**Background**
A rental firm hires out lifting drones, with or without a crew, to contractors who carry tools, cable and building material to sites without a road. The aircraft are loaded in a hurry, set down on rough ground and handled by people who did not buy them. The firm wants a heavy-lift octocopter drone that fits its vans, landing pads and battery stock.

**Goals**
- Carry 50 kg of cargo on four M6 screws at 200 x 200 mm. Cargo up to 350 mm wide and 500 mm high must fit beneath the standing aircraft.
- Fly for 50 minutes without cargo.
- Weigh 46 kg with packs.
- Be made ready by one person, without tools or loose parts.
- Have a stop, on the aircraft and by radio, that works whatever the flight controller does.

**Constraints**
- Volume: 100 aircraft a year.
- Landing pad: 3 x 3 m, with the rotors turning.
- Transport: a 1.2 m cube.
- Supply: the firm's 51.8 V, 32 Ah packs, each 236 x 100 x 122 mm plus a handle, 5.5 kg, with a 200 A plug. The number of packs is open.
- Strength: each rotor station holds a proof load of 750 N upward.
- Rotor speed: 3,200 rpm at most.
- Environment: outdoors, IP44, -20 to 60 °C.
- Cost: EUR 12,000 at most for parts and assembly, without packs.

**Design reasoning**

**1. What the load asks of each rotor**
Take-off mass is 46 + 50 = 96 kg, or 942 N. Each of four stations lifts 235 N in hover. The 750 N proof load is 3.2 times that, so I use 3.2 g for everything that carries cargo.

**2. Eight rotors on a 3 m pad**
Eight single rotors in a ring, just touching, could be 0.88 m across and sweep 4.85 m². Four coaxial pairs of 1.24 m sweep 4.83 m², with four arms, folds and latches where the flat layout has eight. The lower rotors work in the upper ones' wash, which costs power. I accept that for cost and handling. Axes lie 1,000 mm from the centre, so neighbouring discs clear each other by 174 mm and the swept square is 2,654 mm.

**3. Torque without a gearbox**
- Ideal power for a pair is 235 N x 8.9 m/s = 2.1 kW. At 70% efficiency each rotor needs 1.5 kW, which is 7.5 N m at an estimated 1,900 rpm.
- A direct-drive outrunner rated at 8.5 N m, with a 14 N m peak, covers this average, but not surely the lower rotors, which need more. A gearbox would add wear and service.
- Torque grows with speed squared, so the blades absorb the whole peak at about 2,600 rpm.
- I buy stator and magnet ring, and make base, bell and shaft. Two 6002 bearings, rubber-sealed on both sides, carry the shaft. One is held both ways, so the same motor works upright and inverted.

**4. Arms that fold the way thrust cannot open**
- Arms fold down about a pin 37 mm under their axis. Proof load gives 750 N x 560 mm = 420 N m at the fold. It presses the upper faces together and pulls the pin with about 7 kN over a 60 mm lever. Half of that on each fork cheek bends the 10 mm pin: 3.5 kN x 10.2 mm / 98 mm³ = 364 MPa, so it is a grade 12.9 shoulder screw.
- With the pin on top, the latch would carry 420 N m / 75 mm = 5.6 kN in flight. Here it holds only the arm's weight on the ground: 6.4 kg at 0.5 m is 31 N m, or 420 N. Disc springs in the latch link push with 975 N.
- Lever and link stay pinned to the arm, pass 3.5° over centre and lock with a sprung button.
- A dropped arm falls 500 + 37 mm and releases 34 J. Brake plates at 20 N m through 90° would absorb only 31 J.

**5. Tubes and hub**
- Arm tubes are 50 x 2 mm carbon. At the root collar, 750 N x 760 mm / 3,480 mm³ = 164 MPa. Aluminium of this size would add 1.2 kg.
- At each root, 621 N m over plates 67 mm apart gives 9.3 kN per plate. Two 6 mm spring pins take it in shear, pressing the 3 mm plate with 258 MPa. 6061 yields at 276 MPa and would leave almost no margin, so the plates are 7075.
- Carbon laminate for both hub plates and the tray would save about 1.3 kg. The cost aim decides for laser-cut aluminium.

**6. Cargo, packs and ground**
- The tray's underside is 593 mm up. Brackets to the leaning legs, two hangers and two posts hold it. The camera sits on the rear post, with its lens 21 mm past the tray's edge, and looks down at the cargo's rear and the ground. Over the tray it would see only the tray.
- Loaded and standing, a leg bends by 235 N x 222 mm below the tray clamp: 68 MPa in 25 x 2 mm carbon tube. A 3.2 g landing gives about 217 MPa there, which a drop test must confirm.
- Loaded hover draws about 280 A. One pack would overload its 200 A plug, so two work in parallel, in boxes on the legs, guided by ramps and strapped.

**7. Leads through a moving joint**
Each arm carries two pairs of 10 mm² leads and a signal cable. Folding asks for 37 mm x π/2 = 58 mm more length on the arm's axis, which a coil in the outer tube gives. Rubber seals and a clamp in the hub keep the pull off the lugs. Each motor has a 100 A fuse. Plus and minus lugs differ in size, so they cannot be swapped.

The stop holds all throttle lines low on the power board, outside the flight controller. Two contacts on separate leads, or two radio outputs, work it. The power board also feeds the control receiver, which would fall silent with the flight controller if that fed it. Either 5 V rail can do so alone: 0.7 A for the flight controller and satellite receiver and at most 0.25 A for the control receiver make 0.95 A of its 1 A.

**Making, at 100 a year**
- Laser-cut, some also bent: plates, walls, deck, tray, brackets, boxes, busbars. No tooling.
- Milled: fold halves, latch, root blocks, controller cases and propeller hubs.
- Turned: shafts, sleeves, standoffs; motor bases and bells are then milled.
- Extruded, then machined: eight pod saddles per aircraft share one section.
- Moulded: fan covers, pack guides and lamp lenses, with edge gates.
- Vacuum-formed: canopy. Nylon powder: lead clamps.
- Sawn, most also drilled: skids, mast, hangers and posts. Welded: leg mounts. Cut from sheet: rubber seals and foam gaskets.
- Bought: carbon tubes, matched blade pairs, stators, magnets, bearings, controllers, avionics, packs.

**Assembly**
1. Fit glands and antennas to the lower plate, then the inner arms and leg mounts.
2. Add busbars, power board, standoffs and walls.
3. Fit legs, tray and battery boxes.
4. Build outer arms on the bench with motors and controllers. Pin them on, then fit the latches and set each link by its nut.
5. Bolt on lugs and fuses, close the hub, and fit the avionics. Test motor order and stop without blades.
6. Fit the propellers, built and balanced as units, then canopy and packs.

For service, a propeller comes off by four screws. A controller case lifts off without unplugging a lead.

**Check against the brief**
- Payload 50 kg: to be tested, tray and flight. Average hover torque is 7.5 of 8.5 N m at 96 kg, but the lower rotors need more than the upper ones.
- Cargo room: met, 419 mm between brackets and 590 mm high. Cargo screws: met, four 6.6 mm holes at 200 x 200 mm.
- Mass 46 kg: missed. My estimate is 51 kg; hover torque then rises to about 7.9 N m.
- 50 minutes without cargo: missed, about 35 estimated. Even at 46 kg, two packs last 41 minutes. Will the firm take over 51 kg and under 35 minutes, or four packs on flights without cargo, for 50 minutes at best and over 62 kg? Loaded flight lasts 10 to 12 minutes; 3.3 kWh at 15.6 kW, for 101 kg, is 12.7 minutes to empty.
- 3 m pad: met, 2,654 mm.
- 1.2 m cube: met, within 1,050 mm square and about 1.0 m high.
- No tools or loose parts: met for the arms; missed for transport, where folded blades need loose foam holders. These must stay on the arms, clear of turning blades.
- One person: to be tried. Raising an arm against weight and brake takes (31 + 20) N m / 0.56 m = 91 N at the rotor. Must one person also lift the aircraft from the van, at 51 - 11 = 40 kg without packs?
- Stop: to be tested without blades, by button and by radio, with the flight controller calling for full throttle and with it dead. It cuts no power, so controllers are live while a pack is plugged in; packs must go in last and come out first, both with the stop button pressed. The button sits close beside a rotor's sweep, so it is for rotors at rest; turning rotors must be stopped by radio, which the firm has yet to agree to.
- 750 N: to be tested, first on the right rear arm. Its 7 mm mast cable hole sits in the tube's top at about 170 MPa, before the hole's own stress peak, which must be worked out before the test.
- 3,200 rpm: met by estimate, about 2,600 at 14 N m. The blades reach 3,200 at 21 N m, and at less in thin air, so every controller must be set to a limit of 3,100 rpm, whatever its motor; the model's drives still run to 3,200.
- IP44: missed at the motors, whose vents pass a 1 mm wire. The rest and -20 to 60 °C: to be tested. The motors are open, with resin-locked windings and sealed bearings. Will the firm accept that?
- Volume: suits the processes above; 100 aircraft take 800 each of saddles, fan covers and pack guides, and 400 lenses, enough for a die and simple moulds.
- Cost: not costed. Aluminium plates and four folds serve it, but parts and assembly must be priced against the EUR 12,000 before release.

Other weak spots:
- The brake needs a friction coefficient near 0.4 to reach 20 N m, so it must be measured. A damper in each fold must take the 34 J, and more once stronger motors add weight, or an arm may drop on someone.
- With one motor out at full load, its partner must lift about 250 N alone, which leaves little for control. That takes about 13 N m, so a stronger motor and its controller must hold it until landing, with thrust to spare. The current of all eight together must stay capped at what the packs' plugs carry.
- A landing above 2.3 g (975 N / 420 N) parts the fold faces against the latch's springs. For 3.2 g these must push with over 3.2 x 420 N = 1,340 N.

**Open points, not yet in the model that follows**
- Before release: fold dampers, stronger latch springs, stronger motors and controllers to match, the 3,100 rpm limit, blade holders.

design.py (build123d, millimetres) builds the pieces and their assembly, and ends with product, the parts list, where each made piece names the folder of its shop programs. Its other words: bodies: what moves as one, the first standing still; joins: how the copies of a body hold; joints: a tree, each at 0 in the pose drawn; stops: copies that meet at the end of a range; loops: pins that close a linkage; springs: their two ends; cables: drawn only; order: each copy with the way it comes from, and how far; show: about six seconds of the product at work; carries: the load of its use; yearly: how many are made in a year; spec: the ratings, loads, sizes and flows of such a product; drives: what moves each axis; tools: tool points with their payload; balances: it walks, flies, swims or balances. Part 1 of 4:

FILE: design.py
"""Heavy-lift coaxial octocopter: four folding arms, eight direct-drive rotors, 50 kg payload."""
import math

from build123d import *


# ---------------------------------------------------------------- main sizes
ARM_Z = 900  # arm plane above the floor
ROTOR_R = 1000  # hub centre to a rotor axis
FOLD_R = 440  # hub centre to a fold face
ARM_ANGLES = (45, 135, 225, 315)
ARM_NAMES = ("right rear", "left rear", "left front", "right front")
ROTOR_ANGLES = (-49, -54, 56, 59, -48, -53, 50, 46)  # from x; upper and lower, arm by arm
BLADE_SET = (2, -1, -2, 1, 5, -4, -2, 2, 3, -5, -6, 7, 2, -1, 5, -5)  # how far each blade stands off its hub's line
TUBE_D, TUBE_WALL = 50, 2
PITCH = {3: 0.5, 4: 0.7, 5: 0.8, 6: 1, 8: 1.25}
CLEAR = {3: 3.4, 4: 4.5, 5: 5.5, 6: 6.6}
RIVET_HOLE = 4.1
PRESS = 0.02  # a hole is reamed so much under the dowel that is pressed into it

# ---------------------------------------------------------------- hub
PLATE_T, HUB_GAP = 3, 64
PLATE_FLAT, PLATE_DIAGONAL = 188, 218
HUB_FLOOR, HUB_BOTTOM, HUB_TOP = -HUB_GAP / 2, -HUB_GAP / 2 - PLATE_T, HUB_GAP / 2 + PLATE_T
WALL_AT, WALL_T = 181, 2
TAB_AT, TAB_L, TAB_PLAY = 85, 20, 0.2
STANDOFF_D, STANDOFF_THREAD = 8, 10
STANDOFF_AT = [(s * a, t * b) for a, b in ((170, 62), (62, 170)) for s in (1, -1) for t in (1, -1)]
DECK_SCREWS = [(s * 124, t * 50) for s in (1, -1) for t in (1, -1)]
ROOT_R, ROOT_L, ROOT_W, ROOT_PITCH, ROOT_THREAD = 172, 72, 70, 56, 17
ROOT_WAIST, ROOT_WAIST_L = 57, 38
ROOT_SOCKET, ROOT_BORE, ROOT_WAY = 90, 50.2, 44
COLLAR_D, COLLAR_L = 63, 32
ROOT_SCREWS = [(s * ROOT_PITCH / 2, t * ROOT_PITCH / 2) for s in (1, -1) for t in (1, -1)]
ROOT_DOWEL, ROOT_DOWEL_L, ROOT_DOWELS = 6, 14, [(0, 22), (0, -22)]  # coiled spring pins take the arm's moment into the plates in shear
PLATE_DOWEL_HOLE = ROOT_DOWEL + 0.1  # within the pins' H12; they give where plate and block disagree
FEED_GLAND, FEED_GLAND_X, FEED_GLAND_Y = 16, 164, 30
FEED_GLANDS = [(s * FEED_GLAND_X, s * t * FEED_GLAND_Y) for s in (1, -1) for t in (1, -1)]  # plus and minus, right and left
SIGNAL_GLAND, SIGNAL_GLANDS = 12, [(-14, 125), (14, 125), (42, 125)]  # camera, and the arming switch's two leads
ANTENNAS = [(0, -76), (0, 76)]
OPENING_FLAT, OPENING_DIAGONAL = 114, 124
DECK_L, DECK_W, DECK_T, DECK_FLANGE_L, DECK_FLANGE_H = 264, 116, 2, 200, 12

# ---------------------------------------------------------------- canopy
CANOPY_FLAT, CANOPY_DIAGONAL, CANOPY_CORNER = 198, 227, 14
CANOPY_RIM, CANOPY_DECK, CANOPY_EDGE = -40, 42, 6
CANOPY_WALL, CANOPY_DRAFT, CANOPY_NOTCH = 1.8, 3, 68
CANOPY_SCREW_Y, CANOPY_SCREW_Z, CANOPY_STANDOFF = 45, -21, 14
# along y: crown height, then x and height of the inner ridge, the valley and the outer ridge, then x of the foot
HUMP = [(0, 49, 70, 55, 100, 37, 128, 51, 167), (40, 47, 71, 53, 101, 35, 128, 49, 167), (80, 40, 76, 45, 105, 30, 131, 41, 168),
        (115, 31, 84, 35, 110, 23, 134, 30, 168), (145, 20, 94, 23, 115, 15, 133, 16, 157), (170, 9, 103, 10, 116, 6, 126, 5, 139),
        (190, -3, 104, -3, 107, -3, 110, -3, 113)]
GASKET_W, GASKET_T, GASKET_GAP = 6, 8, CANOPY_DECK - CANOPY_WALL - HUB_TOP  # squeezed by 35%

# ---------------------------------------------------------------- arm fold
FOLD_D, FOLD_L, FOLD_SOCKET, FOLD_BORE = 57, 75, 60, 50.2
FOLD_WAY, FOLD_WAY_R = 40, 3
SEAL_T, FOLD_SEAL_OVER, LEAD_SEAL_OVER = 5, 1.5, 1  # a seal is so much larger than its bore, which closes its holes on the leads
POWER_D, SIGNAL_D, LANE, SIGNAL_LANE = 6.5, 4, 4.5, 11  # the leads in an arm, and how far they lie off its axis
FOLD_RIVET, FOLD_BLEND = 55, 6.5
HINGE_Z, KNUCKLE_R, KNUCKLE_CORNER, HEEL, HEEL_L = -37, 11, 7.5, 11.5, 15
HINGE_PIN, HINGE_PIN_L, HINGE_BUSH, HINGE_BUSH_L = 10, 40, 12, 15
BRAKE_T, BRAKE_R, SLEEVE_D, SLEEVE_L = 3, 10, 14, 8  # two plates rub on the knuckle with 20 N m, which takes up a dropped arm's 31 J
KEEL_W, FORK_W, FORK_PLAY, FORK_L = 16, 34, 0.3, 35
FORK_GAP = KEEL_W + 2 * BRAKE_T + FORK_PLAY
RELIEF_Z, RELIEF_L, RELIEF_R = -24, 13, 3.2
PINCH_AT, PINCH_Z, PINCH_R, KEEL_Z, PROFILE_R = 66, -36.5, 6, -30, 5.5
SLIT_W, SLIT_SAW, SLIT_Z, SLIT_END = 1.5, 63, -22, 56
FOLD_ANGLE = 90
LATCH_Z, LATCH_AT, LUG_R, LATCH_PIN = 38, 16, 4.5, 5
LATCH_RUN, LEVER_PIN_L = 5.05, 28
LEVER_LUG_W, LINK_LUG_W, CREST_Z = 20, 9.6, 29
LINK_L, LINK_W, LINK_R, LINK_SLOT, LINK_SLOT_L, LINK_DROP = 54, 20, 4, 10, 9, 3.5  # shut, the link lies so many degrees past dead centre
LINK_FORK_L, LINK_THREAD, LINK_DRILLED, LINK_SCREW_L, LINK_LIFT = 24.5, 8.5, 10, 30, 0.5  # shutting the latch lifts the screw's head off the knee
KNEE_FROM, KNEE_TO, KNEE_H, KNEE_SLOT, KNEE_BORE = 42, 47, 5.5, 10.5, 5.1
LEVER_NOSE, LEVER_TAIL, LEVER_W, LEVER_GAP = 7, 118, 27, 20.4
LEVER_UNDER, LEVER_TOP, LEVER_RIB, LEVER_BELOW = 5, 7.5, 2.5, 0.5  # between its pins, the ribs end so far under their line
LOCK_AT, LOCK_DROP, LOCK_LOBE, LOCK_STROKE, LOCK_HOLE = 12.5, 4, 3.6, 4, 3.2  # it lies under the line of the lever's pull
LOCK_EYE, LOCK_SLOT, LOCK_LEAN, LOCK_LUG_R, BUTTON_WAY = 6, 3.5, 5, 5.5, 6.6  # the slots lean the way that the lock leaves
LOCK_SCREW_L, BUTTON_D, LOCK_SEAT, LOCK_SEAT_D = 30, 6, 6.5, 4.8
LOCK_SPRING_D, LOCK_SPRING_WIRE, LOCK_SPRING_FREE = 4.4, 0.5, 13
LOCK_SPRING_L, BUTTON_L = LOCK_SEAT + LOCK_STROKE, LOCK_SCREW_L - LINK_W - LOCK_STROKE
# DIN 2093 disc springs: outside, inside, thickness, free height, height as fitted, how many lie nested
HINGE_DISC = (20, 10.2, 1.1, 1.55, 1.21, 2)  # 3040 N
LINK_DISC, LINK_PACKS = (10, 5.2, 0.5, 0.75, 0.56, 3), 4  # 975 N, twice what the arm's weight puts on the link, at 0.76 of their 1 mm
PIVOT_DISC = (28, 14.2, 0.8, 1.8, 1.3, 1)  # 680 N

# ---------------------------------------------------------------- pod, about the rotor axis
SADDLE_FROM, SADDLE_TO, SADDLE_R, SADDLE_GAP = -130, 42, 29, 0.5
SADDLE_PAD, FLANGE_W, FLANGE_Z = 44, 75, 7
SADDLE_SCREWS, SADDLE_SCREW_Y = (-100, -40, 31), 33
SADDLE_SLITS, SADDLE_SLIT_W = (-66, -15, 16), 4
LEAD_X, LEAD_D, LEAD_BUSH_BORE, LEAD_BUSH_L = -88, 26, 23, 9  # a controller's plugs pass the lead hole
POWER_HOLE_X, SIGNAL_HOLE_X = -3, 4.5  # in the lead seal
DOWEL_X, DOWEL_D, DOWEL_L = -50, 5, 10
MOTOR_PLATE_T, MOTOR_PLATE_D = 3, 76
MOTOR_Z = SADDLE_R + MOTOR_PLATE_T
MOTOR_SCREWS = [(s * 22, t * 17) for s in (1, -1) for t in (1, -1)]
PLATE_SCREWS = [(-120, 17), (-120, -17)]
CASE_FROM, CASE_TO, CASE_W, CASE_H, CASE_CORNER, CASE_EDGE = -198, -64, 56, 28, 8, 4
CASE_WALL, CASE_ROOM, CASE_BAY, CASE_END, CASE_POCKET_R = 2.5, 22, 24, 13, 5.5
CASE_STEP, CASE_PLUG_ROOM = -132, CASE_H - CASE_WALL  # outboard of the fins the roof is higher
CASE_SCREWS = [(x, y) for x in (CASE_FROM + 7, CASE_TO - 7) for y in (19, -19)]
CASE_SEAT, CASE_FOOT_D, CASE_GAP, CASE_GASKET_T, CASE_GASKET_LIP = 21, 7, 1, 1.5, 0.8  # the case stands on four feet, its gasket squeezed by a third
PHASE_D, PHASE_PITCH, PHASE_Z = 5.3, 6.8, 4
GROMMET_W, GROMMET_H, GROMMET_T, CASE_NOTCH_H = CASE_BAY + 0.6, 8, SEAL_T, 7.2
DRAIN_W, DRAIN_SAW, DRAIN_DEPTH = 0.8, 32, 4
FIN_FROM, FIN_PITCH, FIN_COUNT, FIN_GAP, FIN_DEPTH = -184, 6, 9, 3, 4
CONTROLLER_FROM, CONTROLLER_TO, CONTROLLER_W, CONTROLLER_H, CONTROLLER_EAR = -184, -127, 48, 20.8, 3
CONTROLLER_SCREWS = [((CONTROLLER_FROM + CONTROLLER_TO) / 2, y) for y in (20.5, -20.5)]
HEAT_PAD = (44, 32, 1.5)  # squeezed by a fifth
OUTLET_X, OUTLET_W, OUTLET_TOP, NOSE_L, PLUG_BODY_L = -122, 22, 24.5, 8, 11  # the controller's sockets look toward the motor
POWER_PLUG, PHASE_PLUG = (10.5, 10), (20, 8)  # height over the motor plate, and thickness
CATCH_AT, CATCH_L, CATCH_DEPTH, CATCH_W = 2.5, 2, 0.5, 5  # a plug's two latches hook behind the socket's rim
SIGNAL_PLUG_Y, SIGNAL_PLUG_Z, SIGNAL_PLUG_L, SIGNAL_PLUG_THREAD = 18, 14, 14, 6  # M8 x 1
INNER_TUBE_FROM = ROOT_R + ROOT_L / 2 + COLLAR_L - ROOT_SOCKET
INNER_TUBE_L = FOLD_R - FOLD_L + FOLD_SOCKET - INNER_TUBE_FROM
OUTER_TUBE_FROM = FOLD_R + FOLD_L - FOLD_SOCKET
OUTER_TUBE_L = ROTOR_R + SADDLE_TO - OUTER_TUBE_FROM

# ---------------------------------------------------------------- motor, from its mounting face
MOTOR_D, BASE_D, BASE_CONE, BASE_H = 120, 114, 6.5, 9
PILOT_D, PILOT_H = 38, 2
VENT_R, VENT_D, VENTS, BASE_NOTCH_W, BASE_NOTCH_R = 47, 14, 14, 21, 5.5
STATOR_D, STATOR_BORE, STATOR_Z, STACK, SLOTS, POLES = 111, 72, 17, 20, 36, 42
STATOR_YOKE, TOOTH_W, END_TURNS, SHOULDER_D = 80, 4, 4, 76
WELL_D, WELL_Z, TOWER_D, TOWER_Z, LAND_D = 66, 5, 40, 39, 28
SHAFT_D, BEARING_D, BEARING_W, INNER_RING_D = 15, 32, 9, 20.4  # 6002
BEARING_SEAT, BELL_SEAT = BEARING_D + 0.02, SHAFT_D - 0.03  # inner rings, spacer and bell slide on and are clamped
CLIP_GROOVE_D, CLIP_GROOVE_W, CLIP_T = 33.7, 1.3, 1.2  # DIN 472 32 x 1.2; the lower bearing is bonded between it and a shoulder
WAVE_H = 1.6  # the upper bearing floats on a wave washer, which preloads both with 50 N
BEARING_Z = (2, TOWER_Z - BEARING_W)
SPACER_L = BEARING_Z[1] - BEARING_Z[0] - BEARING_W
SHAFT_HEAD, SHAFT_TOP, SHAFT_THREAD = 19, 64.5, 16  # the shaft leads the bell 4.5 before the magnets reach the stator
SHAFT_KEY, SHAFT_KEY_L, SHAFT_KEY_PILOT = 6.05, 6, (6.1, 8)  # a hexagon key holds it while the bell is screwed on
RING_Z, RING_TOP, RING_BORE, MAGNET_T = 10, 46, 116, 1.9
BELL_UNDER, BELL_FLOOR, VANE_TOP, BELL_HUB_D, BELL_TOP = 43, 47, 50, 44, 57
BOSS_TOP, SKIRT_BORE, SKIRT_D = 65, 110, RING_BORE + 0.08  # the magnet ring is still tight on the skirt at -20 C
BELL_WASHER_D, BELL_WASHER_T = 17, 3  # DIN 7349 M6: it bridges the bell's bore and holds the rotor on its shaft
VANE_FROM, VANE_GAP, VANES = 53, 12, 18
WINDOW_IN, WINDOW_OUT, WINDOWS, SPOKE_W, WINDOW_R = 23, 50, 4, 10, 4.5  # the motor's screws go in through them
PROP_CIRCLE = 33
PROP_SCREWS = [(u * PROP_CIRCLE / 2, v * PROP_CIRCLE / 2) for u, v in ((1, 0), (0, 1), (-1, 0), (0, -1))]
COVER_T, COVER_TOP, COVER_FLAT, COVER_RIM = 1.5, 55, 54, 112
PROP_HUB_D, PROP_BORE, PROP_SEAT, BAR_W, BAR_UNDER, BAR_TOP = 50, 20, 64, 30, 62, 70
PIVOT_R, POST_D, POST_HOLE, POST_THREAD = 42, 14, 14.1, 16
WASHER_T, WASHER_D, BLADE_ROOT_T, BLADE_ROOT_D, TOP_PLATE_T = 1.5, 26, 9, 36, 4
BLADE_Z = BAR_TOP + WASHER_T + BLADE_ROOT_T / 2
PIVOT_DISC_Z = BLADE_Z + BLADE_ROOT_T / 2 + WASHER_T
TOP_PLATE_Z = PIVOT_DISC_Z + PIVOT_DISC[4]
TOP_PLATE_SOCKET, TOP_PLATE_SLOT = 1.5, (44, 12)
TOP_PLATE_SCALLOP = 8.5  # two hub screws go in through the slot, two past its scalloped edges
POST_TOP = TOP_PLATE_Z + TOP_PLATE_SOCKET  # the top plate is screwed hard on the posts; the disc springs alone set the friction
# from the pivot: leading edge, trailing edge, rise, pitch angle, thickness, height of the edges, camber
BLADE = [(2, 15, -15, 0, 0, 8.4, 4.4, 0), (12, 15, -15, 0, 0, 8.4, 4.4, 0), (21, 16, -17, 0, 2, 8.4, 4, 0), (31, 17, -28, 0, 10, 8.6, 2.6, 0.6),
         (43, 20, -47, 0, 17, 8.8, 1.5, 1.6), (60, 23, -59, 0, 20, 8.8, 1.3, 2.4), (88, 25, -62, 0, 21, 8.6, 1.3, 3), (132, 26, -61, 1, 19, 8.1, 1.3, 3),
         (196, 25, -56, 2, 16, 7.2, 1.3, 3), (276, 23, -49, 3, 13, 6.1, 1.3, 2.6), (360, 21, -42, 5, 11, 5.1, 1.3, 2.2), (436, 18, -36, 6, 9, 4.2, 1.3, 1.8),
         (496, 15, -31, 8, 8, 3.4, 1.3, 1.4), (536, 12, -27, 9, 7, 2.9, 1.3, 1.1), (560, 7, -24, 9.5, 7, 2.4, 1.3, 0.8), (572, 1, -21, 10, 7, 2, 1.3, 0.4),
         (578, -5, -17, 10, 7, 1.7, 1.3, 0.1)]
BLADE_SWING, BLADE_STOW = {1: (-103, 136), -1: (-118.5, 117)}, 84  # by hand of the blade, until it meets its hub

# ---------------------------------------------------------------- lamp, from the tube's end
LAMP_D, LAMP_FLANGE, LAMP_FACE, LAMP_FRONT, LENS_WALL = 56, 3, 9, 22, 2
LENS_EAR_W, LENS_EAR_R = 12, 33.5  # the lens is lifted off by it
LAMP_SPIGOT, LAMP_SPIGOT_D, LAMP_HOLLOW, LAMP_FLOOR, LAMP_THREAD = 12, 45.8, 22, 5, 7.5
LAMP_DRAIN_W, LAMP_DRAIN_AT, LAMP_DRAIN_DEPTH = 6, 23, 1.5  # the tube drains under the holder, level or folded
LAMP_BOSS_D, LAMP_GROOVE_D, LAMP_GROOVE = 51.6, 48.6, (4.7, 7.5)  # O-ring 48 x 2
LAMP_SCREW_AT, LAMP_BOARD_D, BOARD_T, LENS_GAP, LENS_POST_D, LENS_WASHER_T = 17, 46, 1.6, 0.5, 7, 0.5

# ---------------------------------------------------------------- landing gear; depths run down a leg from the hub
LEG_D, LEG_WALL, LEG_LEAN, LEG_X = 25, 2, 21.5, 162
LEG_Y = ROOT_R / 2 ** 0.5
LEG_FLANGE_T, LEG_FLANGE_R, LEG_FLANGE_EAR, LEG_FLANGE_RELIEF = 6, 22, 9, 12
LEG_FLANGE_SCREWS = [(0, ROOT_PITCH / 2 ** 0.5), (-ROOT_PITCH / 2 ** 0.5, 0), (0, -ROOT_PITCH / 2 ** 0.5)]
SOCKET_D, SOCKET_BORE, SOCKET_END, SOCKET_BOLT = 32, 25.2, 66, 48
SOCKET_SLIT, SOCKET_SLIT_L = 3, 36  # the cross bolt draws the socket shut on the leg
SIN_LEAN, COS_LEAN = math.sin(math.radians(LEG_LEAN)), math.cos(math.radians(LEG_LEAN))
SOCKET_FROM = LEG_FLANGE_T / COS_LEAN
LEG_FROM = SOCKET_FROM + LEG_D / 2 * SIN_LEAN / COS_LEAN
TEE_D, TEE_L, TEE_NECK, TEE_SPIGOT, TEE_SPIGOT_D, TEE_HOLLOW, TEE_BOLT = 29, 36, 20, 36, 20.8, 14, 18
SKID_L, SKID_WALL, SKID_CAP = 900, 1.5, 9
SKID_DEPTH = (ARM_Z + HUB_BOTTOM - TEE_D / 2) / COS_LEAN
LEG_L = SKID_DEPTH - TEE_NECK - LEG_FROM
CLAMP_H, CLAMP_WALL, CLAMP_FACE, CLAMP_FACE_W, CLAMP_BLEND = 14, 3.5, 22, 14, 3.2
CLAMP_EAR, CLAMP_SLIT, CLAMP_EAR_L, CLAMP_SCREW = (-6, 9), 3, 13.5, 8

# ---------------------------------------------------------------- tray and side boxes
TRAY_W, TRAY_L, TRAY_T, TRAY_Z = 466, 330, 3, 593
TRAY_SCREW_X, CARGO_PITCH = 219, 200
TRAY_HOLES = [(s * x, y) for s in (1, -1) for x, y in ((25, -110), (75, -110), (75, 110), (140, 110))]
BRACKET_T, BRACKET_R, BRACKET_W, BRACKET_FLAT, BRACKET_DROP, BRACKET_SCREW = 5, 7.5, 30, 36, 33, 23
BRACKET_X = LEG_X + (ARM_Z + HUB_BOTTOM - TRAY_Z) * SIN_LEAN / COS_LEAN - CLAMP_FACE / COS_LEAN
BRACKET_DEPTH = (BRACKET_X - LEG_X) * SIN_LEAN + (ARM_Z + HUB_BOTTOM - TRAY_Z) * COS_LEAN
HANGER_X, HANGER_W, HANGER_THREAD = 160, 12, 15
HANGER_L = ARM_Z + HUB_BOTTOM - TRAY_Z - TRAY_T
FOOT_L, FOOT_W, FOOT_H, FOOT_SCREW, HEAD_H = 25, 28, 28, 8, 42
POST_W, POST_T, POST_Y, POST_L, CAMERA_RISE = 25, 6, 156, 250, 40  # the camera looks down past the tray's rear edge
BOX_L, BOX_W, BOX_H, BOX_T, BOX_FLOOR = 280, 144, 151, 1.5, 272
BOX_FLANGE, BOX_SIDE_FROM, BOX_RIVETS, BOX_RIVET_IN, BOX_CLAMPS = 17, 4, (22, 133), 10, (45, 110)
BOX_VENTS, BOX_VENT_L, BOX_VENT_W = (50, 76, 102), 70, 5
BOX_WINDOWS, BOX_WINDOW = (-52, 52), (84, 90)
PACK_L, PACK_W, PACK_H, STRAP_AT, STRAP_W, STRAP_T = 236, 100, 122, 65, 25, 1.5
HANDLE_L, HANDLE_W, HANDLE_H, HANDLE_T = 100, 16, 34, 6
GUIDE_PLAY, GUIDE_LEG, GUIDE_REACH, GUIDE_T, GUIDE_SEAT, GUIDE_H = 1.5, 30, 18.8, 2, 25, 65
GUIDE_RIB_T, GUIDE_SOLE_EDGE = 2.5, 1.2  # the sole's edge clears the box's bend
GUIDE_RIB_AT, GUIDE_BOSS_D, GUIDE_BOSS_H, GUIDE_BOSSES = 24, 7, 13, [(10, -8), (-8, 10)]
TAPPING_PILOT, TAPPING_DEPTH, TAPPING_CLEAR = 2.8, 13, 4  # for 3.5 x 13 screws
SWITCH_SCREWS = [(-12, 138), (12, 138)]

# ---------------------------------------------------------------- mast
MAST_R, MAST_D, MAST_BORE, MAST_FROM, MAST_L = 315, 12, 9, 31, 50
MAST_FOOT_W, MAST_FOOT_TOP, MAST_WAY = 18, 44, 7
PUCK_D, PUCK_H, PUCK_SOCKET = 58, 14, 8

# ---------------------------------------------------------------- electrics
BUS_T, BUS_CORE, BUS_ARM_W, BUS_TAB_W, BOARD_TAB_W = 3, 32, 16, 22, 14
BUS_POST_AT, BUS_POST_FLATS, LOWER_POST_L, UPPER_POST_L, BUS_POST_STUD, BUS_POST_THREAD = 33, 13, 15, 20, 10, 8.5
MINUS_Z = HUB_FLOOR + LOWER_POST_L
PLUS_Z = MINUS_Z + BUS_T + UPPER_POST_L
PLUS_FEED, MINUS_FEED, PLUS_TAP, MINUS_TAP = 60, 84, 46, 62  # where the packs' leads, and the board's fuses and minus leads, are bolted on
FUSE_AT, FUSE_PITCH, FUSE_SIDE, FUSE_BLADE = 26, 30, 10, 0.7  # MIDI
FUSE_POST_AT = FUSE_AT + FUSE_PITCH
MINUS_STUD_AT, MINUS_STUD_SIDE, PLUS_TOE, MINUS_TOE = 68, 21, 5, 10  # the lugs are turned so many degrees toward their arm's axis
BOARD_FUSE_SIDE, BOARD_FUSE_PITCH, BOARD_FUSE_SPLAY, BOARD_FUSE_TAG = 7, 38, 25, 0.8  # BS 88
BOARD_POST_L, BOARD_POST_FLATS = 40, 10
GRIP_AT, GRIP_Z, GRIP_T, GRIP_W, GRIP_CAP, GRIP_SEAT = 127, -6, 12, 50, 9, 6
GRIP_PLUS, GRIP_MINUS, GRIP_BORE, GRIP_FOOT_SCREW, GRIP_CAP_SCREW = 4, 12, POWER_D - 0.5, 13.5, 20  # screwed home, the cap squeezes the leads
POWER_BOARD_AT, POWER_BOARD_L, POWER_BOARD_W, POWER_BOARD_LIFT = (0, -125), 110, 74, 10
POWER_BOARD_SCREWS = [(s * 50, t * 32) for s in (1, -1) for t in (1, -1)]
ARM_PLUGS = [(19, 31), (-19, 31), (-43, 20.5), (43, 20.5)]
BOARD_PLUGS = {"inlet A": (-36, 31), "inlet B": (36, 31), "switch A": (-5.8, 32), "switch B": (3.8, 32), "signals": (0, 20.5), "5 V A": (-16.5, 20.5), "5 V B": (16.5, 20.5),
               "radio": (-26.7, 20.5), "receiver": (27, 20.5)}
PAD_L, PAD_W, PAD_T = 56, 42, 3
DECK_TOP = HUB_TOP + DECK_T
MODULES_AT = {"Flight controller": (0, 0, DECK_TOP + PAD_T), "Receiver": (88, 0, DECK_TOP + PAD_T), "Radio": (-88, 0, DECK_TOP)}  # the radio is cooled by the deck

X, Y, Z = Vector(1, 0, 0), Vector(0, 1, 0), Vector(0, 0, 1)
ON_FLOOR = (Align.CENTER, Align.CENTER, Align.MIN)


# ================================================================ features
def rod(at, way, d, length):
    """A cylinder that starts at a point and runs along a direction."""
    return Solid.make_cylinder(d / 2, length, Plane(at, z_dir=way))


def drill(at, way, d, depth):
    add(rod(at, way, d, depth), mode=Mode.SUBTRACT)


def lead_in(at, way, d):
    """The chamfer at the mouth of a bore."""
    add(Solid.make_cone(d / 2 + 0.5, d / 2, 0.5, Plane(at, z_dir=way)), mode=Mode.SUBTRACT)


def tap_drill_depth(m, depth):
    return depth + 4 * PITCH[m]


def tap(at, way, m, depth):
    """A blind thread, with its pilot hole beyond."""
    drill(at, way, m, depth)
    drill(at, way, m - PITCH[m], tap_drill_depth(m, depth))


def turned(points):
    """The half section (radius, height) of a round piece."""
    with BuildSketch(Plane.XZ) as section:
        with BuildLine():
            Polyline(*points, close=True)
        make_face()
    return section.sketch


def outline(plane, corners):
    """A closed outline; a corner is (u, v) or (u, v, radius)."""
    with BuildSketch(plane) as sketch:
        with BuildLine():
            Polyline(*[c[:2] for c in corners], close=True)
        make_face()
        for u, v, radius in [c for c in corners if len(c) == 3]:
            fillet(sketch.vertices().sort_by_distance((u, v))[0], radius)
    return sketch.sketch


def octagon(flat, diagonal, radius, z=0):
    side = diagonal * 2 ** 0.5 - flat
    corners = [(flat, side), (side, flat), (-side, flat), (-flat, side), (-flat, -side), (-side, -flat), (side, -flat), (flat, -side)]
    return outline(Plane.XY.offset(z), [(*c, radius) for c in corners])


def round_corners_on(sketch, d, radius):
    """Blends the corners where lugs meet a circle about the origin."""
    corners = [v for v in sketch.vertices() if abs(math.hypot(v.X, v.Y) - d / 2) < 1e-4 and abs(v.Y) > 1e-4]
    fillet(corners, radius)


def turn_by(point, angle):
    c, s = math.cos(math.radians(angle)), math.sin(math.radians(angle))
    return (point[0] * c - point[1] * s, point[0] * s + point[1] * c)


def tube(d, wall, length, holes=()):
    """A tube along x; a hole is (x, the way it looks out of the wall, diameter)."""
    with BuildPart() as part:
        with BuildSketch(Plane.YZ):
            Circle(d / 2)
            Circle(d / 2 - wall, mode=Mode.SUBTRACT)
        extrude(amount=length)
        for x, way, size in holes:
            drill((x, 0, 0), way, size, d)
    return part.part


# ================================================================ hub
ROOT_HOLES = [turn_by((ROOT_R + x, y), a) for a in ARM_ANGLES for x, y in ROOT_SCREWS]
DOWEL_HOLES = [turn_by((ROOT_R + x, y), a) for a in ARM_ANGLES for x, y in ROOT_DOWELS]
HEAD_Y = POST_Y + POST_T + 7
HEAD_HOLES = [(s * FOOT_SCREW, t * HEAD_Y) for t in (1, -1) for s in (1, -1)]
BUS_POSTS = [turn_by((BUS_POST_AT, 0), 90 * k) for k in range(4)]
FUSE_STUDS, FUSE_POSTS, MINUS_STUDS, GRIP_HOLES = ([turn_by((r, s * side), a) for a in ARM_ANGLES for s in (1, -1)] for r, side in (
    (FUSE_AT, FUSE_SIDE), (FUSE_POST_AT, FUSE_SIDE), (MINUS_STUD_AT, MINUS_STUD_SIDE), (GRIP_AT, GRIP_FOOT_SCREW)))
BOARD_FUSES = [Pos(s * BOARD_FUSE_SIDE, -PLUS_TAP, 0) * Rot(0, 0, s * BOARD_FUSE_SPLAY - 90) for s in (-1, 1)]  # of inlets A and B
BOARD_FUSE_STUDS, BOARD_FUSE_POSTS = ([tuple((fuse * Pos(x, 0, 0)).position)[:2] for fuse in BOARD_FUSES] for x in (0, BOARD_FUSE_PITCH))


def hub_plate_outline():
    with BuildSketch() as sketch:
        add(octagon(PLATE_FLAT, PLATE_DIAGONAL, 10))
        with Locations(ROOT_HOLES):
            Circle(CLEAR[6] / 2, mode=Mode.SUBTRACT)
        with Locations(STANDOFF_AT + DECK_SCREWS):
            Circle(CLEAR[4] / 2, mode=Mode.SUBTRACT)
        with PolarLocations(WALL_AT + WALL_T / 2, 4):
            with Locations((0, TAB_AT), (0, -TAB_AT)):
                Rectangle(WALL_T + TAB_PLAY, TAB_L + TAB_PLAY, mode=Mode.SUBTRACT)
    return sketch.sketch


def drill_for_dowels():
    for x, y in DOWEL_HOLES:
        drill((x, y, 0), Z, PLATE_DOWEL_HOLE, PLATE_T)


def make_lower_plate(drilled=True):
    with BuildPart() as part:
        extrude(hub_plate_outline(), amount=PLATE_T)
        for size, places in ((FEED_GLAND, FEED_GLANDS), (SIGNAL_GLAND, SIGNAL_GLANDS + ANTENNAS)):
            with Locations([(*at, PLATE_T) for at in places]):
                Hole(size / 2 + 0.1)
        with Locations((HANGER_X, 0, PLATE_T), (-HANGER_X, 0, PLATE_T)):
            Hole(CLEAR[6] / 2)
        with Locations([(*at, PLATE_T) for at in HEAD_HOLES + BUS_POSTS]):
            Hole(CLEAR[5] / 2)
        with Locations([(*at, PLATE_T) for at in BOARD_FUSE_POSTS]):
            Hole(CLEAR[4] / 2)
        with Locations([(*at, PLATE_T) for at in GRIP_HOLES]):
            Hole(TAPPING_CLEAR / 2)
        with Locations((*POWER_BOARD_AT, PLATE_T)):
            with Locations(POWER_BOARD_SCREWS):
                Hole(CLEAR[3] / 2)
        if drilled:
            drill_for_dowels()
    return part.part


def make_upper_plate(drilled=True):
    with BuildPart() as part:
        extrude(hub_plate_outline(), amount=PLATE_T)
        extrude(octagon(OPENING_FLAT, OPENING_DIAGONAL, 10), amount=PLATE_T, mode=Mode.SUBTRACT)  # fuses and plugs are reached through it
        with Locations((*POWER_BOARD_AT, PLATE_T)):
            with Locations([(x, y) for x, y in POWER_BOARD_SCREWS if y < 0]):
                Hole(4)  # for a driver
        if drilled:
            drill_for_dowels()
    return part.part


def make_avionics_deck():
    w, t, low = DECK_W / 2, DECK_T, DECK_T - DECK_FLANGE_H
    half = [(w + 2 * t, t, 2 * t), (w + 2 * t, low), (w + t, low), (w + t, 0, t)]
    with BuildPart() as part:
        with BuildSketch():
            RectangleRounded(DECK_L, DECK_W, 6)
            with Locations(DECK_SCREWS):
                Circle(CLEAR[4] / 2, mode=Mode.SUBTRACT)
        extrude(amount=t)
        extrude(outline(Plane.YZ, half + [(-c[0], *c[1:]) for c in half[::-1]]), amount=DECK_FLANGE_L / 2, both=True)
    return part.part


WALL_H, TAB_H, WALL_BEND = HUB_GAP - TAB_PLAY, HUB_GAP + 2 * PLATE_T - 1, 45
WALL_CORNER = (ROOT_R + ROOT_L / 2) * 2 ** 0.5 - WALL_AT - WALL_T
WALL_END = (WALL_AT + WALL_T - WALL_CORNER) / 2 ** 0.5 - ROOT_W / 2 - TAB_PLAY
WALL_HOLES = [(s * CANOPY_SCREW_Y, CANOPY_SCREW_Z, 7.1) for s in (1, -1)]  # M4 clinch standoffs


def hub_wall(holes=()):
    """Its ends are bent in to meet the root blocks."""
    t, (along, down) = WALL_T, turn_by((1, 0), -WALL_BEND)
    tip = (WALL_CORNER + WALL_END * along, t + WALL_END * down)
    half = [(WALL_CORNER, t, 2 * t), tip, (tip[0] + t * down, tip[1] - t * along), (WALL_CORNER - t * math.tan(math.radians(WALL_BEND / 2)), 0, t)]
    with BuildPart() as part:
        extrude(outline(Plane.XZ, half + [(-c[0], *c[1:]) for c in half[::-1]]), amount=WALL_H / 2, both=True)
        with Locations((TAB_AT, 0, 0), (-TAB_AT, 0, 0)):
            Box(TAB_L, TAB_H, t, align=ON_FLOOR)
        for x, y, d in holes:
            drill((x, y, 0), Z, d, t)
    return part.part


def make_side_wall():
    return hub_wall(WALL_HOLES)


def make_end_wall():
    return hub_wall()


def make_hub_standoff():
    with BuildPart() as part:
        Cylinder(STANDOFF_D / 2, HUB_GAP, align=ON_FLOOR)
        chamfer(part.edges().filter_by(GeomType.CIRCLE), 0.3)
        tap((0, 0, 0), Z, 4, STANDOFF_THREAD)
        tap((0, 0, HUB_GAP), -Z, 4, STANDOFF_THREAD)
    return part.part


DOWEL_DRILLED = ROOT_DOWEL_L - PLATE_T + 1


def make_root_block():
    mouth = ROOT_L / 2 + COLLAR_L
    with BuildPart() as part:
        with BuildSketch(Plane.XY.offset(-HUB_GAP / 2)):
            RectangleRounded(ROOT_L, ROOT_W, 1)
            with Locations((0, ROOT_WAIST / 2 + 10), (0, -ROOT_WAIST / 2 - 10)):
                RectangleRounded(ROOT_WAIST_L, 20, 8.5, mode=Mode.SUBTRACT)
        extrude(amount=HUB_GAP)
        add(rod((ROOT_L / 2, 0, 0), X, COLLAR_D, COLLAR_L))
        drill((mouth, 0, 0), -X, ROOT_BORE, ROOT_SOCKET)
        drill((mouth, 0, 0), -X, ROOT_WAY, ROOT_L + COLLAR_L)
        chamfer(part.faces().sort_by(Axis.X)[-1].edges(), 0.5)
        for x, y in ROOT_SCREWS:
            tap((x, y, HUB_GAP / 2), -Z, 6, ROOT_THREAD)
            tap((x, y, -HUB_GAP / 2), Z, 6, ROOT_THREAD)
        for x, y in ROOT_DOWELS:
            for s in (1, -1):
                drill((x, y, s * HUB_GAP / 2), -s * Z, ROOT_DOWEL, DOWEL_DRILLED)
        drill((0, -ROOT_W / 2, 0), Y, RIVET_HOLE, ROOT_W)
    return part.part


def hump_height(x, y):
    """Height of the ribbed hump over the canopy's deck."""
    ys = [row[0] for row in HUMP]
    k = min(max(sum(v <= abs(y) for v in ys) - 1, 0), len(ys) - 2)
    t = (abs(y) - ys[k]) / (ys[k + 1] - ys[k])
    _, crown, x1, h1, x2, h2, x3, h3, foot = [a + (b - a) * t for a, b in zip(HUMP[k], HUMP[k + 1])]
    knots = [(0, crown), (x1, h1), (x2, h2), (x3, h3), (foot + 12, -9)]
    (a, low), (b, high) = next((pair for pair in zip(knots, knots[1:]) if abs(x) <= pair[1][0]), knots[-2:])
    return low + (high - low) * (1 - math.cos(math.pi * (abs(x) - a) / (b - a))) / 2


def hump_section(y, row, inset):
    _, _, x1, _, x2, _, x3, _, foot = row
    xs = [a + (b - a) * k / 4 for a, b in ((0, x1), (x1, x2), (x2, x3), (x3, foot + 3)) for k in range(4)] + [foot + 3]
    points = []
    for x in [-v for v in xs[:0:-1]] + xs:
        across = (hump_height(x + 1, y) - hump_height(x - 1, y)) / 2
        along = (hump_height(x, y + 1) - hump_height(x, y - 1)) / 2
        sink = inset * math.hypot(1, across, along) / (1 + across ** 2)
        points.append(Vector(x + sink * across, y, CANOPY_DECK + hump_height(x, y) - sink))
    a, b = (Vector(p.X, y, CANOPY_DECK - 15) for p in (points[0], points[-1]))
    top = Edge.make_spline(points, parameters=list(range(len(points))))
    return Wire([top, Edge.make_line(points[-1], b), Edge.make_line(b, a), Edge.make_line(a, points[0])])


def canopy_body(inset, below=0):
    """The canopy as a solid, set in by a wall and carried on below its rim."""
    lean = math.tan(math.radians(CANOPY_DRAFT))
    levels = (CANOPY_RIM - below, CANOPY_DECK - inset)
    ins = [inset + (z - CANOPY_RIM) * lean for z in levels]
    with BuildPart() as part:
        extrude(octagon(CANOPY_FLAT - ins[0], CANOPY_DIAGONAL - ins[0], CANOPY_CORNER - ins[0], levels[0]), amount=levels[1] - levels[0], taper=CANOPY_DRAFT)
        fillet(part.faces().sort_by(Axis.Z)[-1].edges(), CANOPY_EDGE - inset)
        stations = [(-row[0], row) for row in HUMP[:0:-1]] + [(row[0], row) for row in HUMP]
        add(Solid.make_loft([hump_section(y, row, inset) for y, row in stations]))
    return part.part


CANOPY_SCREW_X = CANOPY_FLAT - (CANOPY_SCREW_Z - CANOPY_RIM) * math.tan(math.radians(CANOPY_DRAFT))
CANOPY_SCREWS = [(s, t * CANOPY_SCREW_Y) for s in (1, -1) for t in (1, -1)]


def make_canopy():
    with BuildPart() as part:
        add(canopy_body(0))
        add(canopy_body(CANOPY_WALL, below=2), mode=Mode.SUBTRACT)
        for angle in ARM_ANGLES:
            with BuildSketch(Plane.YZ.rotated((0, 0, angle)).offset(CANOPY_DIAGONAL - 12)):
                Circle(CANOPY_NOTCH / 2)
                Rectangle(CANOPY_NOTCH, 50, align=(Align.CENTER, Align.MAX))
            extrude(amount=20, mode=Mode.SUBTRACT)
        for side, y in CANOPY_SCREWS:
            drill((side * (CANOPY_FLAT + 1), y, CANOPY_SCREW_Z), -side * X, 5.5, 8)
    return part.part


def make_module_pad():
    with BuildPart() as part:
        with BuildSketch():
            RectangleRounded(PAD_L, PAD_W, 4)
        extrude(amount=PAD_T)
    return part.part


def busbar(feed, board_tap, board_side, arms, holes):
    """A square core with a tab for each pack and one for the power board; holes are places and their size."""
    r = BOARD_TAB_W / 2
    tab = [(r, -BUS_CORE), (board_side + r, -board_tap), (board_side + r, -board_tap - r, 6)]
    with BuildPart() as part:
        with BuildSketch() as sketch:
            Rectangle(2 * BUS_CORE, 2 * BUS_CORE, rotation=45)
            SlotCenterToCenter(2 * feed, BUS_TAB_W)
            add(outline(Plane.XY, [(-c[0], *c[1:]) for c in tab] + tab[::-1]))
            for angle in arms:
                Rectangle(FUSE_POST_AT, BUS_ARM_W, rotation=angle, align=(Align.MIN, Align.CENTER))
                with Locations(Rot(0, 0, angle)):
                    add(busbar_fork())
            fillet([v for v in sketch.vertices() if math.hypot(v.X, v.Y) < 1.42 * BUS_CORE], 3)
            for places, d in ((BUS_POSTS, CLEAR[5]), ([(feed, 0), (-feed, 0)], CLEAR[6]), *holes):
                with Locations(places):
                    Circle(d / 2, mode=Mode.SUBTRACT)
        extrude(amount=BUS_T)
    return part.part


def busbar_fork():
    """The end of an arm of the minus busbar, with room for two fuse posts and two studs."""
    r = BUS_ARM_W / 2
    half = [(FUSE_POST_AT - r, FUSE_SIDE + r / 2, r), (MINUS_STUD_AT - r / 2, MINUS_STUD_SIDE + r, r), (MINUS_STUD_AT + r, MINUS_STUD_SIDE + r, r - 1),
            (MINUS_STUD_AT + r, MINUS_STUD_SIDE - r, r - 1), (FUSE_POST_AT + r, FUSE_SIDE - r, 3)]
    return outline(Plane.XY, [(c[0], -c[1], c[2]) for c in half] + half[::-1])


def make_minus_busbar():
    return busbar(MINUS_FEED, MINUS_TAP, 0, ARM_ANGLES, [(FUSE_POSTS, CLEAR[5]), (MINUS_STUDS, 6), ([(0, -MINUS_TAP)], CLEAR[4])])  # M6 clinch studs


def make_plus_busbar():
    return busbar(PLUS_FEED, PLUS_TAP, BOARD_FUSE_SIDE, (), [(FUSE_STUDS, 5), (BOARD_FUSE_STUDS, 4)])  # M5 and M4 clinch studs


def keyed(plane, width, length, key):
    """The outline of a polarised plug: the corners at its minus end are cut off."""
    u, v = width / 2, length / 2
    return outline(plane, [(u, v, 1), (-u, v, 1), (-u, key - v), (key - u, -v), (u - key, -v), (u, key - v)])


def grip_block(low, high):
    """A half of the clamp for an arm's power leads, about the plane where the two part."""
    with BuildPart() as part:
        with BuildSketch(Plane.XY.offset(low)):
            RectangleRounded(GRIP_T, GRIP_W, 2)
        extrude(amount=high - low)
        for y in (GRIP_PLUS, GRIP_MINUS, -GRIP_PLUS, -GRIP_MINUS):
            drill((-GRIP_T, y, 0), X, GRIP_BORE, 2 * GRIP_T)
            for s in (1, -1):
                lead_in((s * GRIP_T / 2, y, 0), -s * X, GRIP_BORE)
    return part.part


def make_lead_clamp():
    with BuildPart() as part:
        add(grip_block(HUB_FLOOR - GRIP_Z, 0))
        for s in (1, -1):
            drill((0, s * GRIP_FOOT_SCREW, HUB_FLOOR - GRIP_Z), Z, TAPPING_PILOT, TAPPING_DEPTH)
            drill((0, s * GRIP_CAP_SCREW, 0), -Z, TAPPING_PILOT, TAPPING_DEPTH - 3)
    return part.part


def make_lead_clamp_cap():
    with BuildPart() as part:
        add(grip_block(0, GRIP_CAP))
        for s in (1, -1):
            drill((0, s * GRIP_CAP_SCREW, 0), Z, TAPPING_CLEAR, GRIP_CAP)
            drill((0, s * GRIP_CAP_SCREW, GRIP_SEAT), Z, 7.4, GRIP_CAP)
    return part.part


def make_power_board():
    with BuildPart() as part:
        with BuildSketch():
            RectangleRounded(POWER_BOARD_L, POWER_BOARD_W, 3)
            with Locations(POWER_BOARD_SCREWS):
                Circle(3.2 / 2, mode=Mode.SUBTRACT)
        extrude(amount=BOARD_T)
    return part.part


# ================================================================ arms
INNER_TUBE_HOLES = [(r - INNER_TUBE_FROM, way, RIVET_HOLE) for r in (ROOT_R, FOLD_R - FOLD_RIVET) for way in (Y, -Y)]
MAST_TUBE_HOLES = INNER_TUBE_HOLES + [(MAST_R - INNER_TUBE_FROM, Z, MAST_WAY)]
OUTER_TUBE_HOLES = [(FOLD_R + FOLD_RIVET - OUTER_TUBE_FROM, way, RIVET_HOLE) for way in (Y, -Y)]
OUTER_TUBE_HOLES += [(ROTOR_R + x - OUTER_TUBE_FROM, way, d) for x, d in ((LEAD_X, LEAD_D + 0.5), (DOWEL_X, DOWEL_D + 0.2)) for way in (Z, -Z)]


def make_inner_tube():
    return tube(TUBE_D, TUBE_WALL, INNER_TUBE_L, INNER_TUBE_HOLES)


def make_mast_arm_tube():
    return tube(TUBE_D, TUBE_WALL, INNER_TUBE_L, MAST_TUBE_HOLES)


def make_outer_tube():
    return tube(TUBE_D, TUBE_WALL, OUTER_TUBE_L, OUTER_TUBE_HOLES)


def fold_section(x, under, over=0):
    """The socket's section with a keel of one width under it and a crest of another over it."""
    with BuildSketch(Plane.YZ.offset(x)) as sketch:
        Circle(FOLD_D / 2)
        Rectangle(under, HEEL - HINGE_Z, align=(Align.CENTER, Align.MAX))
        if over:
            Rectangle(over, LATCH_Z + LUG_R + 0.5, align=(Align.CENTER, Align.MIN))
        round_corners_on(sketch, FOLD_D, FOLD_BLEND)
    return sketch.sketch


def fold_profile(way):
    """Knuckle, pinch lug and latch lug of a fold half seen from the side; the socket lies toward way."""
    low, lug = HINGE_Z - KNUCKLE_R, way * LATCH_AT
    knuckle = [(0, HINGE_Z + KNUCKLE_R), (-KNUCKLE_R, HINGE_Z + KNUCKLE_R, KNUCKLE_CORNER), (-KNUCKLE_R, low, KNUCKLE_R)]
    heel = [(2, low), (3, HINGE_Z - HEEL), (HEEL_L, HINGE_Z - HEEL, 3)] if way > 0 else [(HEEL_L, low, 3)]
    keel = [(FORK_L - 2, KEEL_Z, PROFILE_R), (PINCH_AT - 18, KEEL_Z, PROFILE_R), (PINCH_AT - 5, PINCH_Z - PINCH_R, 5), (FOLD_L, PINCH_Z - PINCH_R, 5)]
    crest = [(FOLD_L, CREST_Z), (LATCH_AT + LUG_R, CREST_Z, PROFILE_R), (LATCH_AT + LUG_R, LATCH_Z), (LATCH_AT - LUG_R, LATCH_Z), (LATCH_AT - LUG_R, CREST_Z, PROFILE_R), (0, CREST_Z)]
    with BuildSketch(Plane.XZ) as sketch:
        add(outline(Plane.XY, [(way * c[0], *c[1:]) for c in (knuckle + heel + keel + crest)[::way]]))
        with Locations((lug, LATCH_Z)):
            Circle(LUG_R)
    return sketch.sketch


def fold_socket(way):
    """Bore, cable way, rivet holes, pinch slit and the pinch screw's hole of a fold half."""
    drill((way * FOLD_L, 0, 0), -way * X, FOLD_BORE, FOLD_SOCKET)
    drill((way * FOLD_L, 0, 0), -way * X, FOLD_WAY, FOLD_L + 1)
    in_fold_face = edges().filter_by(GeomType.CIRCLE).filter_by(lambda edge: edge.arc_center.length < 1e-4)
    fillet(in_fold_face.group_by(SortBy.RADIUS)[0], FOLD_WAY_R)  # the cables' sleeve runs over it
    lead_in((way * FOLD_L, 0, 0), -way * X, FOLD_BORE)
    drill((way * FOLD_RIVET, -FOLD_D, 0), Y, RIVET_HOLE, 2 * FOLD_D)
    drill((way * PINCH_AT, 0, PINCH_Z), Y, CLEAR[5], KEEL_W)
    drill((way * PINCH_AT, 0, PINCH_Z), -Y, 5, KEEL_W)
    drill((way * LATCH_AT, -FOLD_D / 2, LATCH_Z), Y, LATCH_PIN - PRESS, FOLD_D)
    with BuildSketch(Plane.XZ) as slit:
        with Locations((way * (SLIT_END + FOLD_L / 2), SLIT_Z - SLIT_SAW / 2)):
            SlotCenterToCenter(FOLD_L, SLIT_SAW)
    extrude(slit.sketch, amount=SLIT_W / 2, both=True, mode=Mode.SUBTRACT)


def make_fixed_fold_half():
    with BuildPart() as part:
        extrude(fold_section(-FOLD_L, KEEL_W), amount=FOLD_L - FORK_L)
        extrude(fold_section(-FORK_L, FORK_W, LEVER_LUG_W), amount=FORK_L)
        with Locations((KNUCKLE_R / 2, 0, HINGE_Z)):
            Box(KNUCKLE_R, FORK_W, 2 * KNUCKLE_R)
        extrude(fold_profile(-1), amount=FOLD_D, both=True, mode=Mode.INTERSECT)
        with BuildSketch(Plane.YZ.offset(-HEEL)):
            with Locations((FORK_PLAY / 2, RELIEF_Z)):
                RectangleRounded(FORK_GAP, 30, RELIEF_R, align=(Align.CENTER, Align.MAX))
        extrude(amount=2 * HEEL, mode=Mode.SUBTRACT)
        drill((0, 0, HINGE_Z), -Y, HINGE_PIN + 0.02, FORK_W)
        drill((0, 0, HINGE_Z), Y, SLEEVE_D, FORK_W)
        fold_socket(-1)
    return part.part

def make_moving_fold_half():
    with BuildPart() as part:
        extrude(fold_section(0, KEEL_W, LINK_LUG_W), amount=FOLD_L)
        with Locations((-KNUCKLE_R / 2, 0, HINGE_Z)):
            Box(KNUCKLE_R, KEEL_W, 2 * KNUCKLE_R)
        extrude(fold_profile(1), amount=FOLD_D, both=True, mode=Mode.INTERSECT)
        with BuildSketch(Plane.YZ):
            with Locations((KEEL_W / 2 + 10, RELIEF_Z), (-KEEL_W / 2 - 10, RELIEF_Z)):
                RectangleRounded(20, 30, RELIEF_R, align=(Align.CENTER, Align.MAX))
        extrude(amount=RELIEF_L, mode=Mode.SUBTRACT)
        drill((0, -KEEL_W, HINGE_Z), Y, HINGE_BUSH, 2 * KEEL_W)
        fold_socket(1)
    return part.part


def lead_seal(outside, power, signal):
    """A rubber disc that shuts a bore and grips the leads in it. A knife slits it from each hole to the rim"""
    with BuildPart() as part:
        with BuildSketch():
            Circle(outside / 2)
            for places, d in ((power, POWER_D), (signal, SIGNAL_D)):
                with Locations(places):
                    Circle(d / 2, mode=Mode.SUBTRACT)
        extrude(amount=SEAL_T)
    return part.part


def make_fold_seal():
    return lead_seal(FOLD_WAY + FOLD_SEAL_OVER, [(s * LANE, t * LANE) for s in (1, -1) for t in (1, -1)], [(0, SIGNAL_LANE)])


def make_brake_plate():
    """Its square tail lies against the fork's floor, so that it stands still."""
    with BuildPart() as part:
        with BuildSketch():
            Circle(BRAKE_R)
            Rectangle(HEEL - 0.1, 2 * BRAKE_R, align=(Align.MAX, Align.CENTER))
            Circle(HINGE_PIN / 2 + 0.2, mode=Mode.SUBTRACT)
        extrude(amount=BRAKE_T)
    return part.part


SLEEVE_OUTSIDE, SLEEVE_BORE = SLEEVE_D - 0.04, HINGE_PIN + 0.05


def make_hinge_sleeve():
    """It slides in the fork's cheek and hands the disc springs' force on to the brake plates."""
    with BuildPart() as part:
        add(ring(SLEEVE_BORE, SLEEVE_OUTSIDE, SLEEVE_L))
        chamfer(part.edges().filter_by(GeomType.CIRCLE).group_by(SortBy.RADIUS)[-1], 0.3)
    return part.part


def on_link(x, z=0):
    """A place on the shut link, seen from the lever's pivot."""
    along, down = turn_by((x, z), -LINK_DROP)
    return (2 * LATCH_AT + along, down)


LEVER_HOLES, LEVER_LOCK = [(0, 0), on_link(LINK_L)], on_link(LOCK_AT, -LOCK_DROP)


def lever_outline():
    """Its ribs reach under the line of the pins, so that the pull hardly bends it."""
    (knee, drop), (lock, level) = LEVER_HOLES[1], LEVER_LOCK

    def rib(x):
        return [(x, x * drop / knee - LEVER_BELOW, 3.2)]

    def lug(x, z, r):
        return [(x - r + 0.5, z - r, r - 1), (x + r - 0.5, z - r, r - 1)]

    nose = [(-LEVER_NOSE, LEVER_TOP, 1), (-LEVER_NOSE, LEVER_UNDER - 1), *lug(0, 0, LUG_R), *rib(2 * LUG_R)]
    middle = rib(lock - 2 * LOCK_LUG_R) + lug(lock, level + 0.5, LOCK_LUG_R) + rib(lock + 2 * LOCK_LUG_R) + rib(knee - 2 * LUG_R) + lug(knee, drop, LUG_R)
    tail = [(knee + 2 * LUG_R, LEVER_RIB, 3.2), (LEVER_TAIL - 14, LEVER_RIB), (LEVER_TAIL, LEVER_UNDER), (LEVER_TAIL, LEVER_TOP, 1)]
    return outline(Plane.XZ, nose + middle + tail)


def make_latch_lever():
    with BuildPart() as part:
        extrude(lever_outline(), amount=LEVER_W / 2, both=True)
        with Locations((0, 0, LEVER_UNDER)):
            Box(3 * LEVER_TAIL, LEVER_GAP, 20, align=(Align.CENTER, Align.CENTER, Align.MAX), mode=Mode.SUBTRACT)
        x, z = LEVER_LOCK
        # a keyhole in one rib: the lock screw's head fills its eye, and only the shank passes its slot; the button passes the other rib
        for side, eye, slot, align in ((-1, LOCK_EYE, LOCK_SLOT, Align.MAX), (1, BUTTON_WAY, BUTTON_WAY, Align.MIN)):
            drill((x, 0, z), side * Y, eye, LEVER_W)
            with Locations(Pos(x, 0, z) * Rot(0, -LOCK_LEAN, 0)):
                Box(slot, LEVER_W, 20, align=(Align.CENTER, align, Align.MAX), mode=Mode.SUBTRACT)
        for x, z in LEVER_HOLES:
            drill((x, -LEVER_W, z), Y, LATCH_RUN, 2 * LEVER_W)
    return part.part


def make_link_fork():
    sole = -LOCK_DROP - LOCK_LOBE
    lobe = [(LOCK_AT - 7, -LINK_R, 3.2), (LOCK_AT - 2.5, sole, 3), (LOCK_AT + 2.5, sole, 3), (LOCK_AT + 7, -LINK_R, 3.2)]
    with BuildPart() as part:
        extrude(outline(Plane.XZ, [(-LINK_R, LINK_R, 3.9), (-LINK_R, -LINK_R, 3.9), *lobe, (LINK_FORK_L, -LINK_R), (LINK_FORK_L, LINK_R)]), amount=LINK_W / 2, both=True)
        with BuildSketch():
            RectangleRounded(2 * LINK_SLOT_L, LINK_SLOT, 3.2)
        extrude(amount=10, both=True, mode=Mode.SUBTRACT)
        drill((0, -LINK_W, 0), Y, LATCH_RUN, 2 * LINK_W)
        drill((LOCK_AT, LINK_W / 2, -LOCK_DROP), -Y, LOCK_HOLE, LINK_W)
        drill((LOCK_AT, LINK_W / 2, -LOCK_DROP), -Y, LOCK_SEAT_D, LOCK_SEAT)
        drill((LINK_FORK_L, 0, 0), -X, 5, LINK_THREAD)
        drill((LINK_FORK_L, 0, 0), -X, 5 - PITCH[5], LINK_DRILLED)
    return part.part


def make_link_knee():
    """It slides on the link's screw against the disc springs; its foot lands on the crest.

    The screw is locked in the fork on the bench. The link is set on the aircraft, with the latch open, by the nut behind the springs:
    until the shut latch has no play, and then one turn more."""
    tip, slope = LINK_L + LUG_R, math.radians(LINK_DROP)
    foot = [(x, (CREST_Z - LATCH_Z + x * math.sin(slope)) / math.cos(slope)) for x in (KNEE_FROM, KNEE_TO)]
    rest = [(LINK_L - 1, -LUG_R), (tip, -LUG_R, 4.4), (tip, LUG_R, 4.4), (LINK_L - 1, LUG_R), (KNEE_TO, KNEE_H), (KNEE_FROM, KNEE_H)]
    with BuildPart() as part:
        extrude(outline(Plane.XZ, foot + rest), amount=LINK_W / 2, both=True)
        with Locations((KNEE_TO, 0, 0)):
            Box(LINK_L, KNEE_SLOT, LINK_W, align=(Align.MIN, Align.CENTER, Align.CENTER), mode=Mode.SUBTRACT)
        drill((KNEE_FROM, 0, 0), X, KNEE_BORE, LINK_L)
        drill((LINK_L, -LINK_W, 0), Y, LATCH_PIN - PRESS, 2 * LINK_W)
    return part.part


def make_lock_button():
    with BuildPart() as part:
        add(ring(3, BUTTON_D, BUTTON_L))
        chamfer(part.edges().filter_by(GeomType.CIRCLE).group_by(SortBy.RADIUS)[-1].sort_by(Axis.Z)[-1], 0.5)
    return part.part


def make_lock_spring():
    return ring(LOCK_SPRING_D - 2 * LOCK_SPRING_WIRE, LOCK_SPRING_D, LOCK_SPRING_L)


def clamp_outline(bore, face, face_w):
    """A slit ring with a seat toward +x and two ears toward +y."""
    outside = bore + 2 * CLAMP_WALL
    with BuildSketch() as sketch:
        Circle(outside / 2)
        Rectangle(face, face_w, align=(Align.MIN, Align.CENTER))
        with Locations((CLAMP_EAR[0], 0)):
            Rectangle(CLAMP_EAR[1] - CLAMP_EAR[0], bore / 2 + CLAMP_EAR_L, align=(Align.MIN, Align.MIN))
        round_corners_on(sketch, outside, CLAMP_BLEND)
        Circle(bore / 2, mode=Mode.SUBTRACT)
        Rectangle(CLAMP_SLIT, bore + CLAMP_EAR_L, align=(Align.CENTER, Align.MIN), mode=Mode.SUBTRACT)
    return sketch.sketch


def pinch_holes(bore):
    drill((0, bore / 2 + CLAMP_SCREW, 0), -X, CLEAR[4], -CLAMP_EAR[0] + 1)
    drill((0, bore / 2 + CLAMP_SCREW, 0), X, 4, CLAMP_EAR[1] + 1)


def make_mast_foot():
    with BuildPart() as part:
        extrude(clamp_outline(TUBE_D, MAST_FOOT_TOP, MAST_FOOT_W), amount=CLAMP_H / 2 + 1, both=True)
        pinch_holes(TUBE_D)
        for s in (1, -1):
            lead_in((0, 0, s * (CLAMP_H / 2 + 1)), -s * Z, TUBE_D)
        drill((MAST_FOOT_TOP, 0, 0), -X, MAST_D + 0.1, MAST_FOOT_TOP - MAST_FROM)
        drill((0, 0, 0), X, MAST_WAY, MAST_FOOT_TOP)
    return part.part


def make_mast():
    return tube(MAST_D, (MAST_D - MAST_BORE) / 2, MAST_L)


# ================================================================ pods
def saddle_section():
    with BuildSketch(Plane.YZ.offset(SADDLE_FROM)) as sketch:
        Circle(SADDLE_R)
        Rectangle(SADDLE_PAD, SADDLE_R, align=(Align.CENTER, Align.MIN))
        Rectangle(FLANGE_W, FLANGE_Z, align=(Align.CENTER, Align.MIN))
        Circle(TUBE_D / 2, mode=Mode.SUBTRACT)
        with Locations((0, SADDLE_GAP)):
            Rectangle(2 * FLANGE_W, FLANGE_W, align=(Align.CENTER, Align.MAX), mode=Mode.SUBTRACT)
        fillet([v for v in sketch.vertices() if abs(v.X) > SADDLE_PAD / 2 - 1 and v.Y > 1], 0.8)
    return sketch.sketch
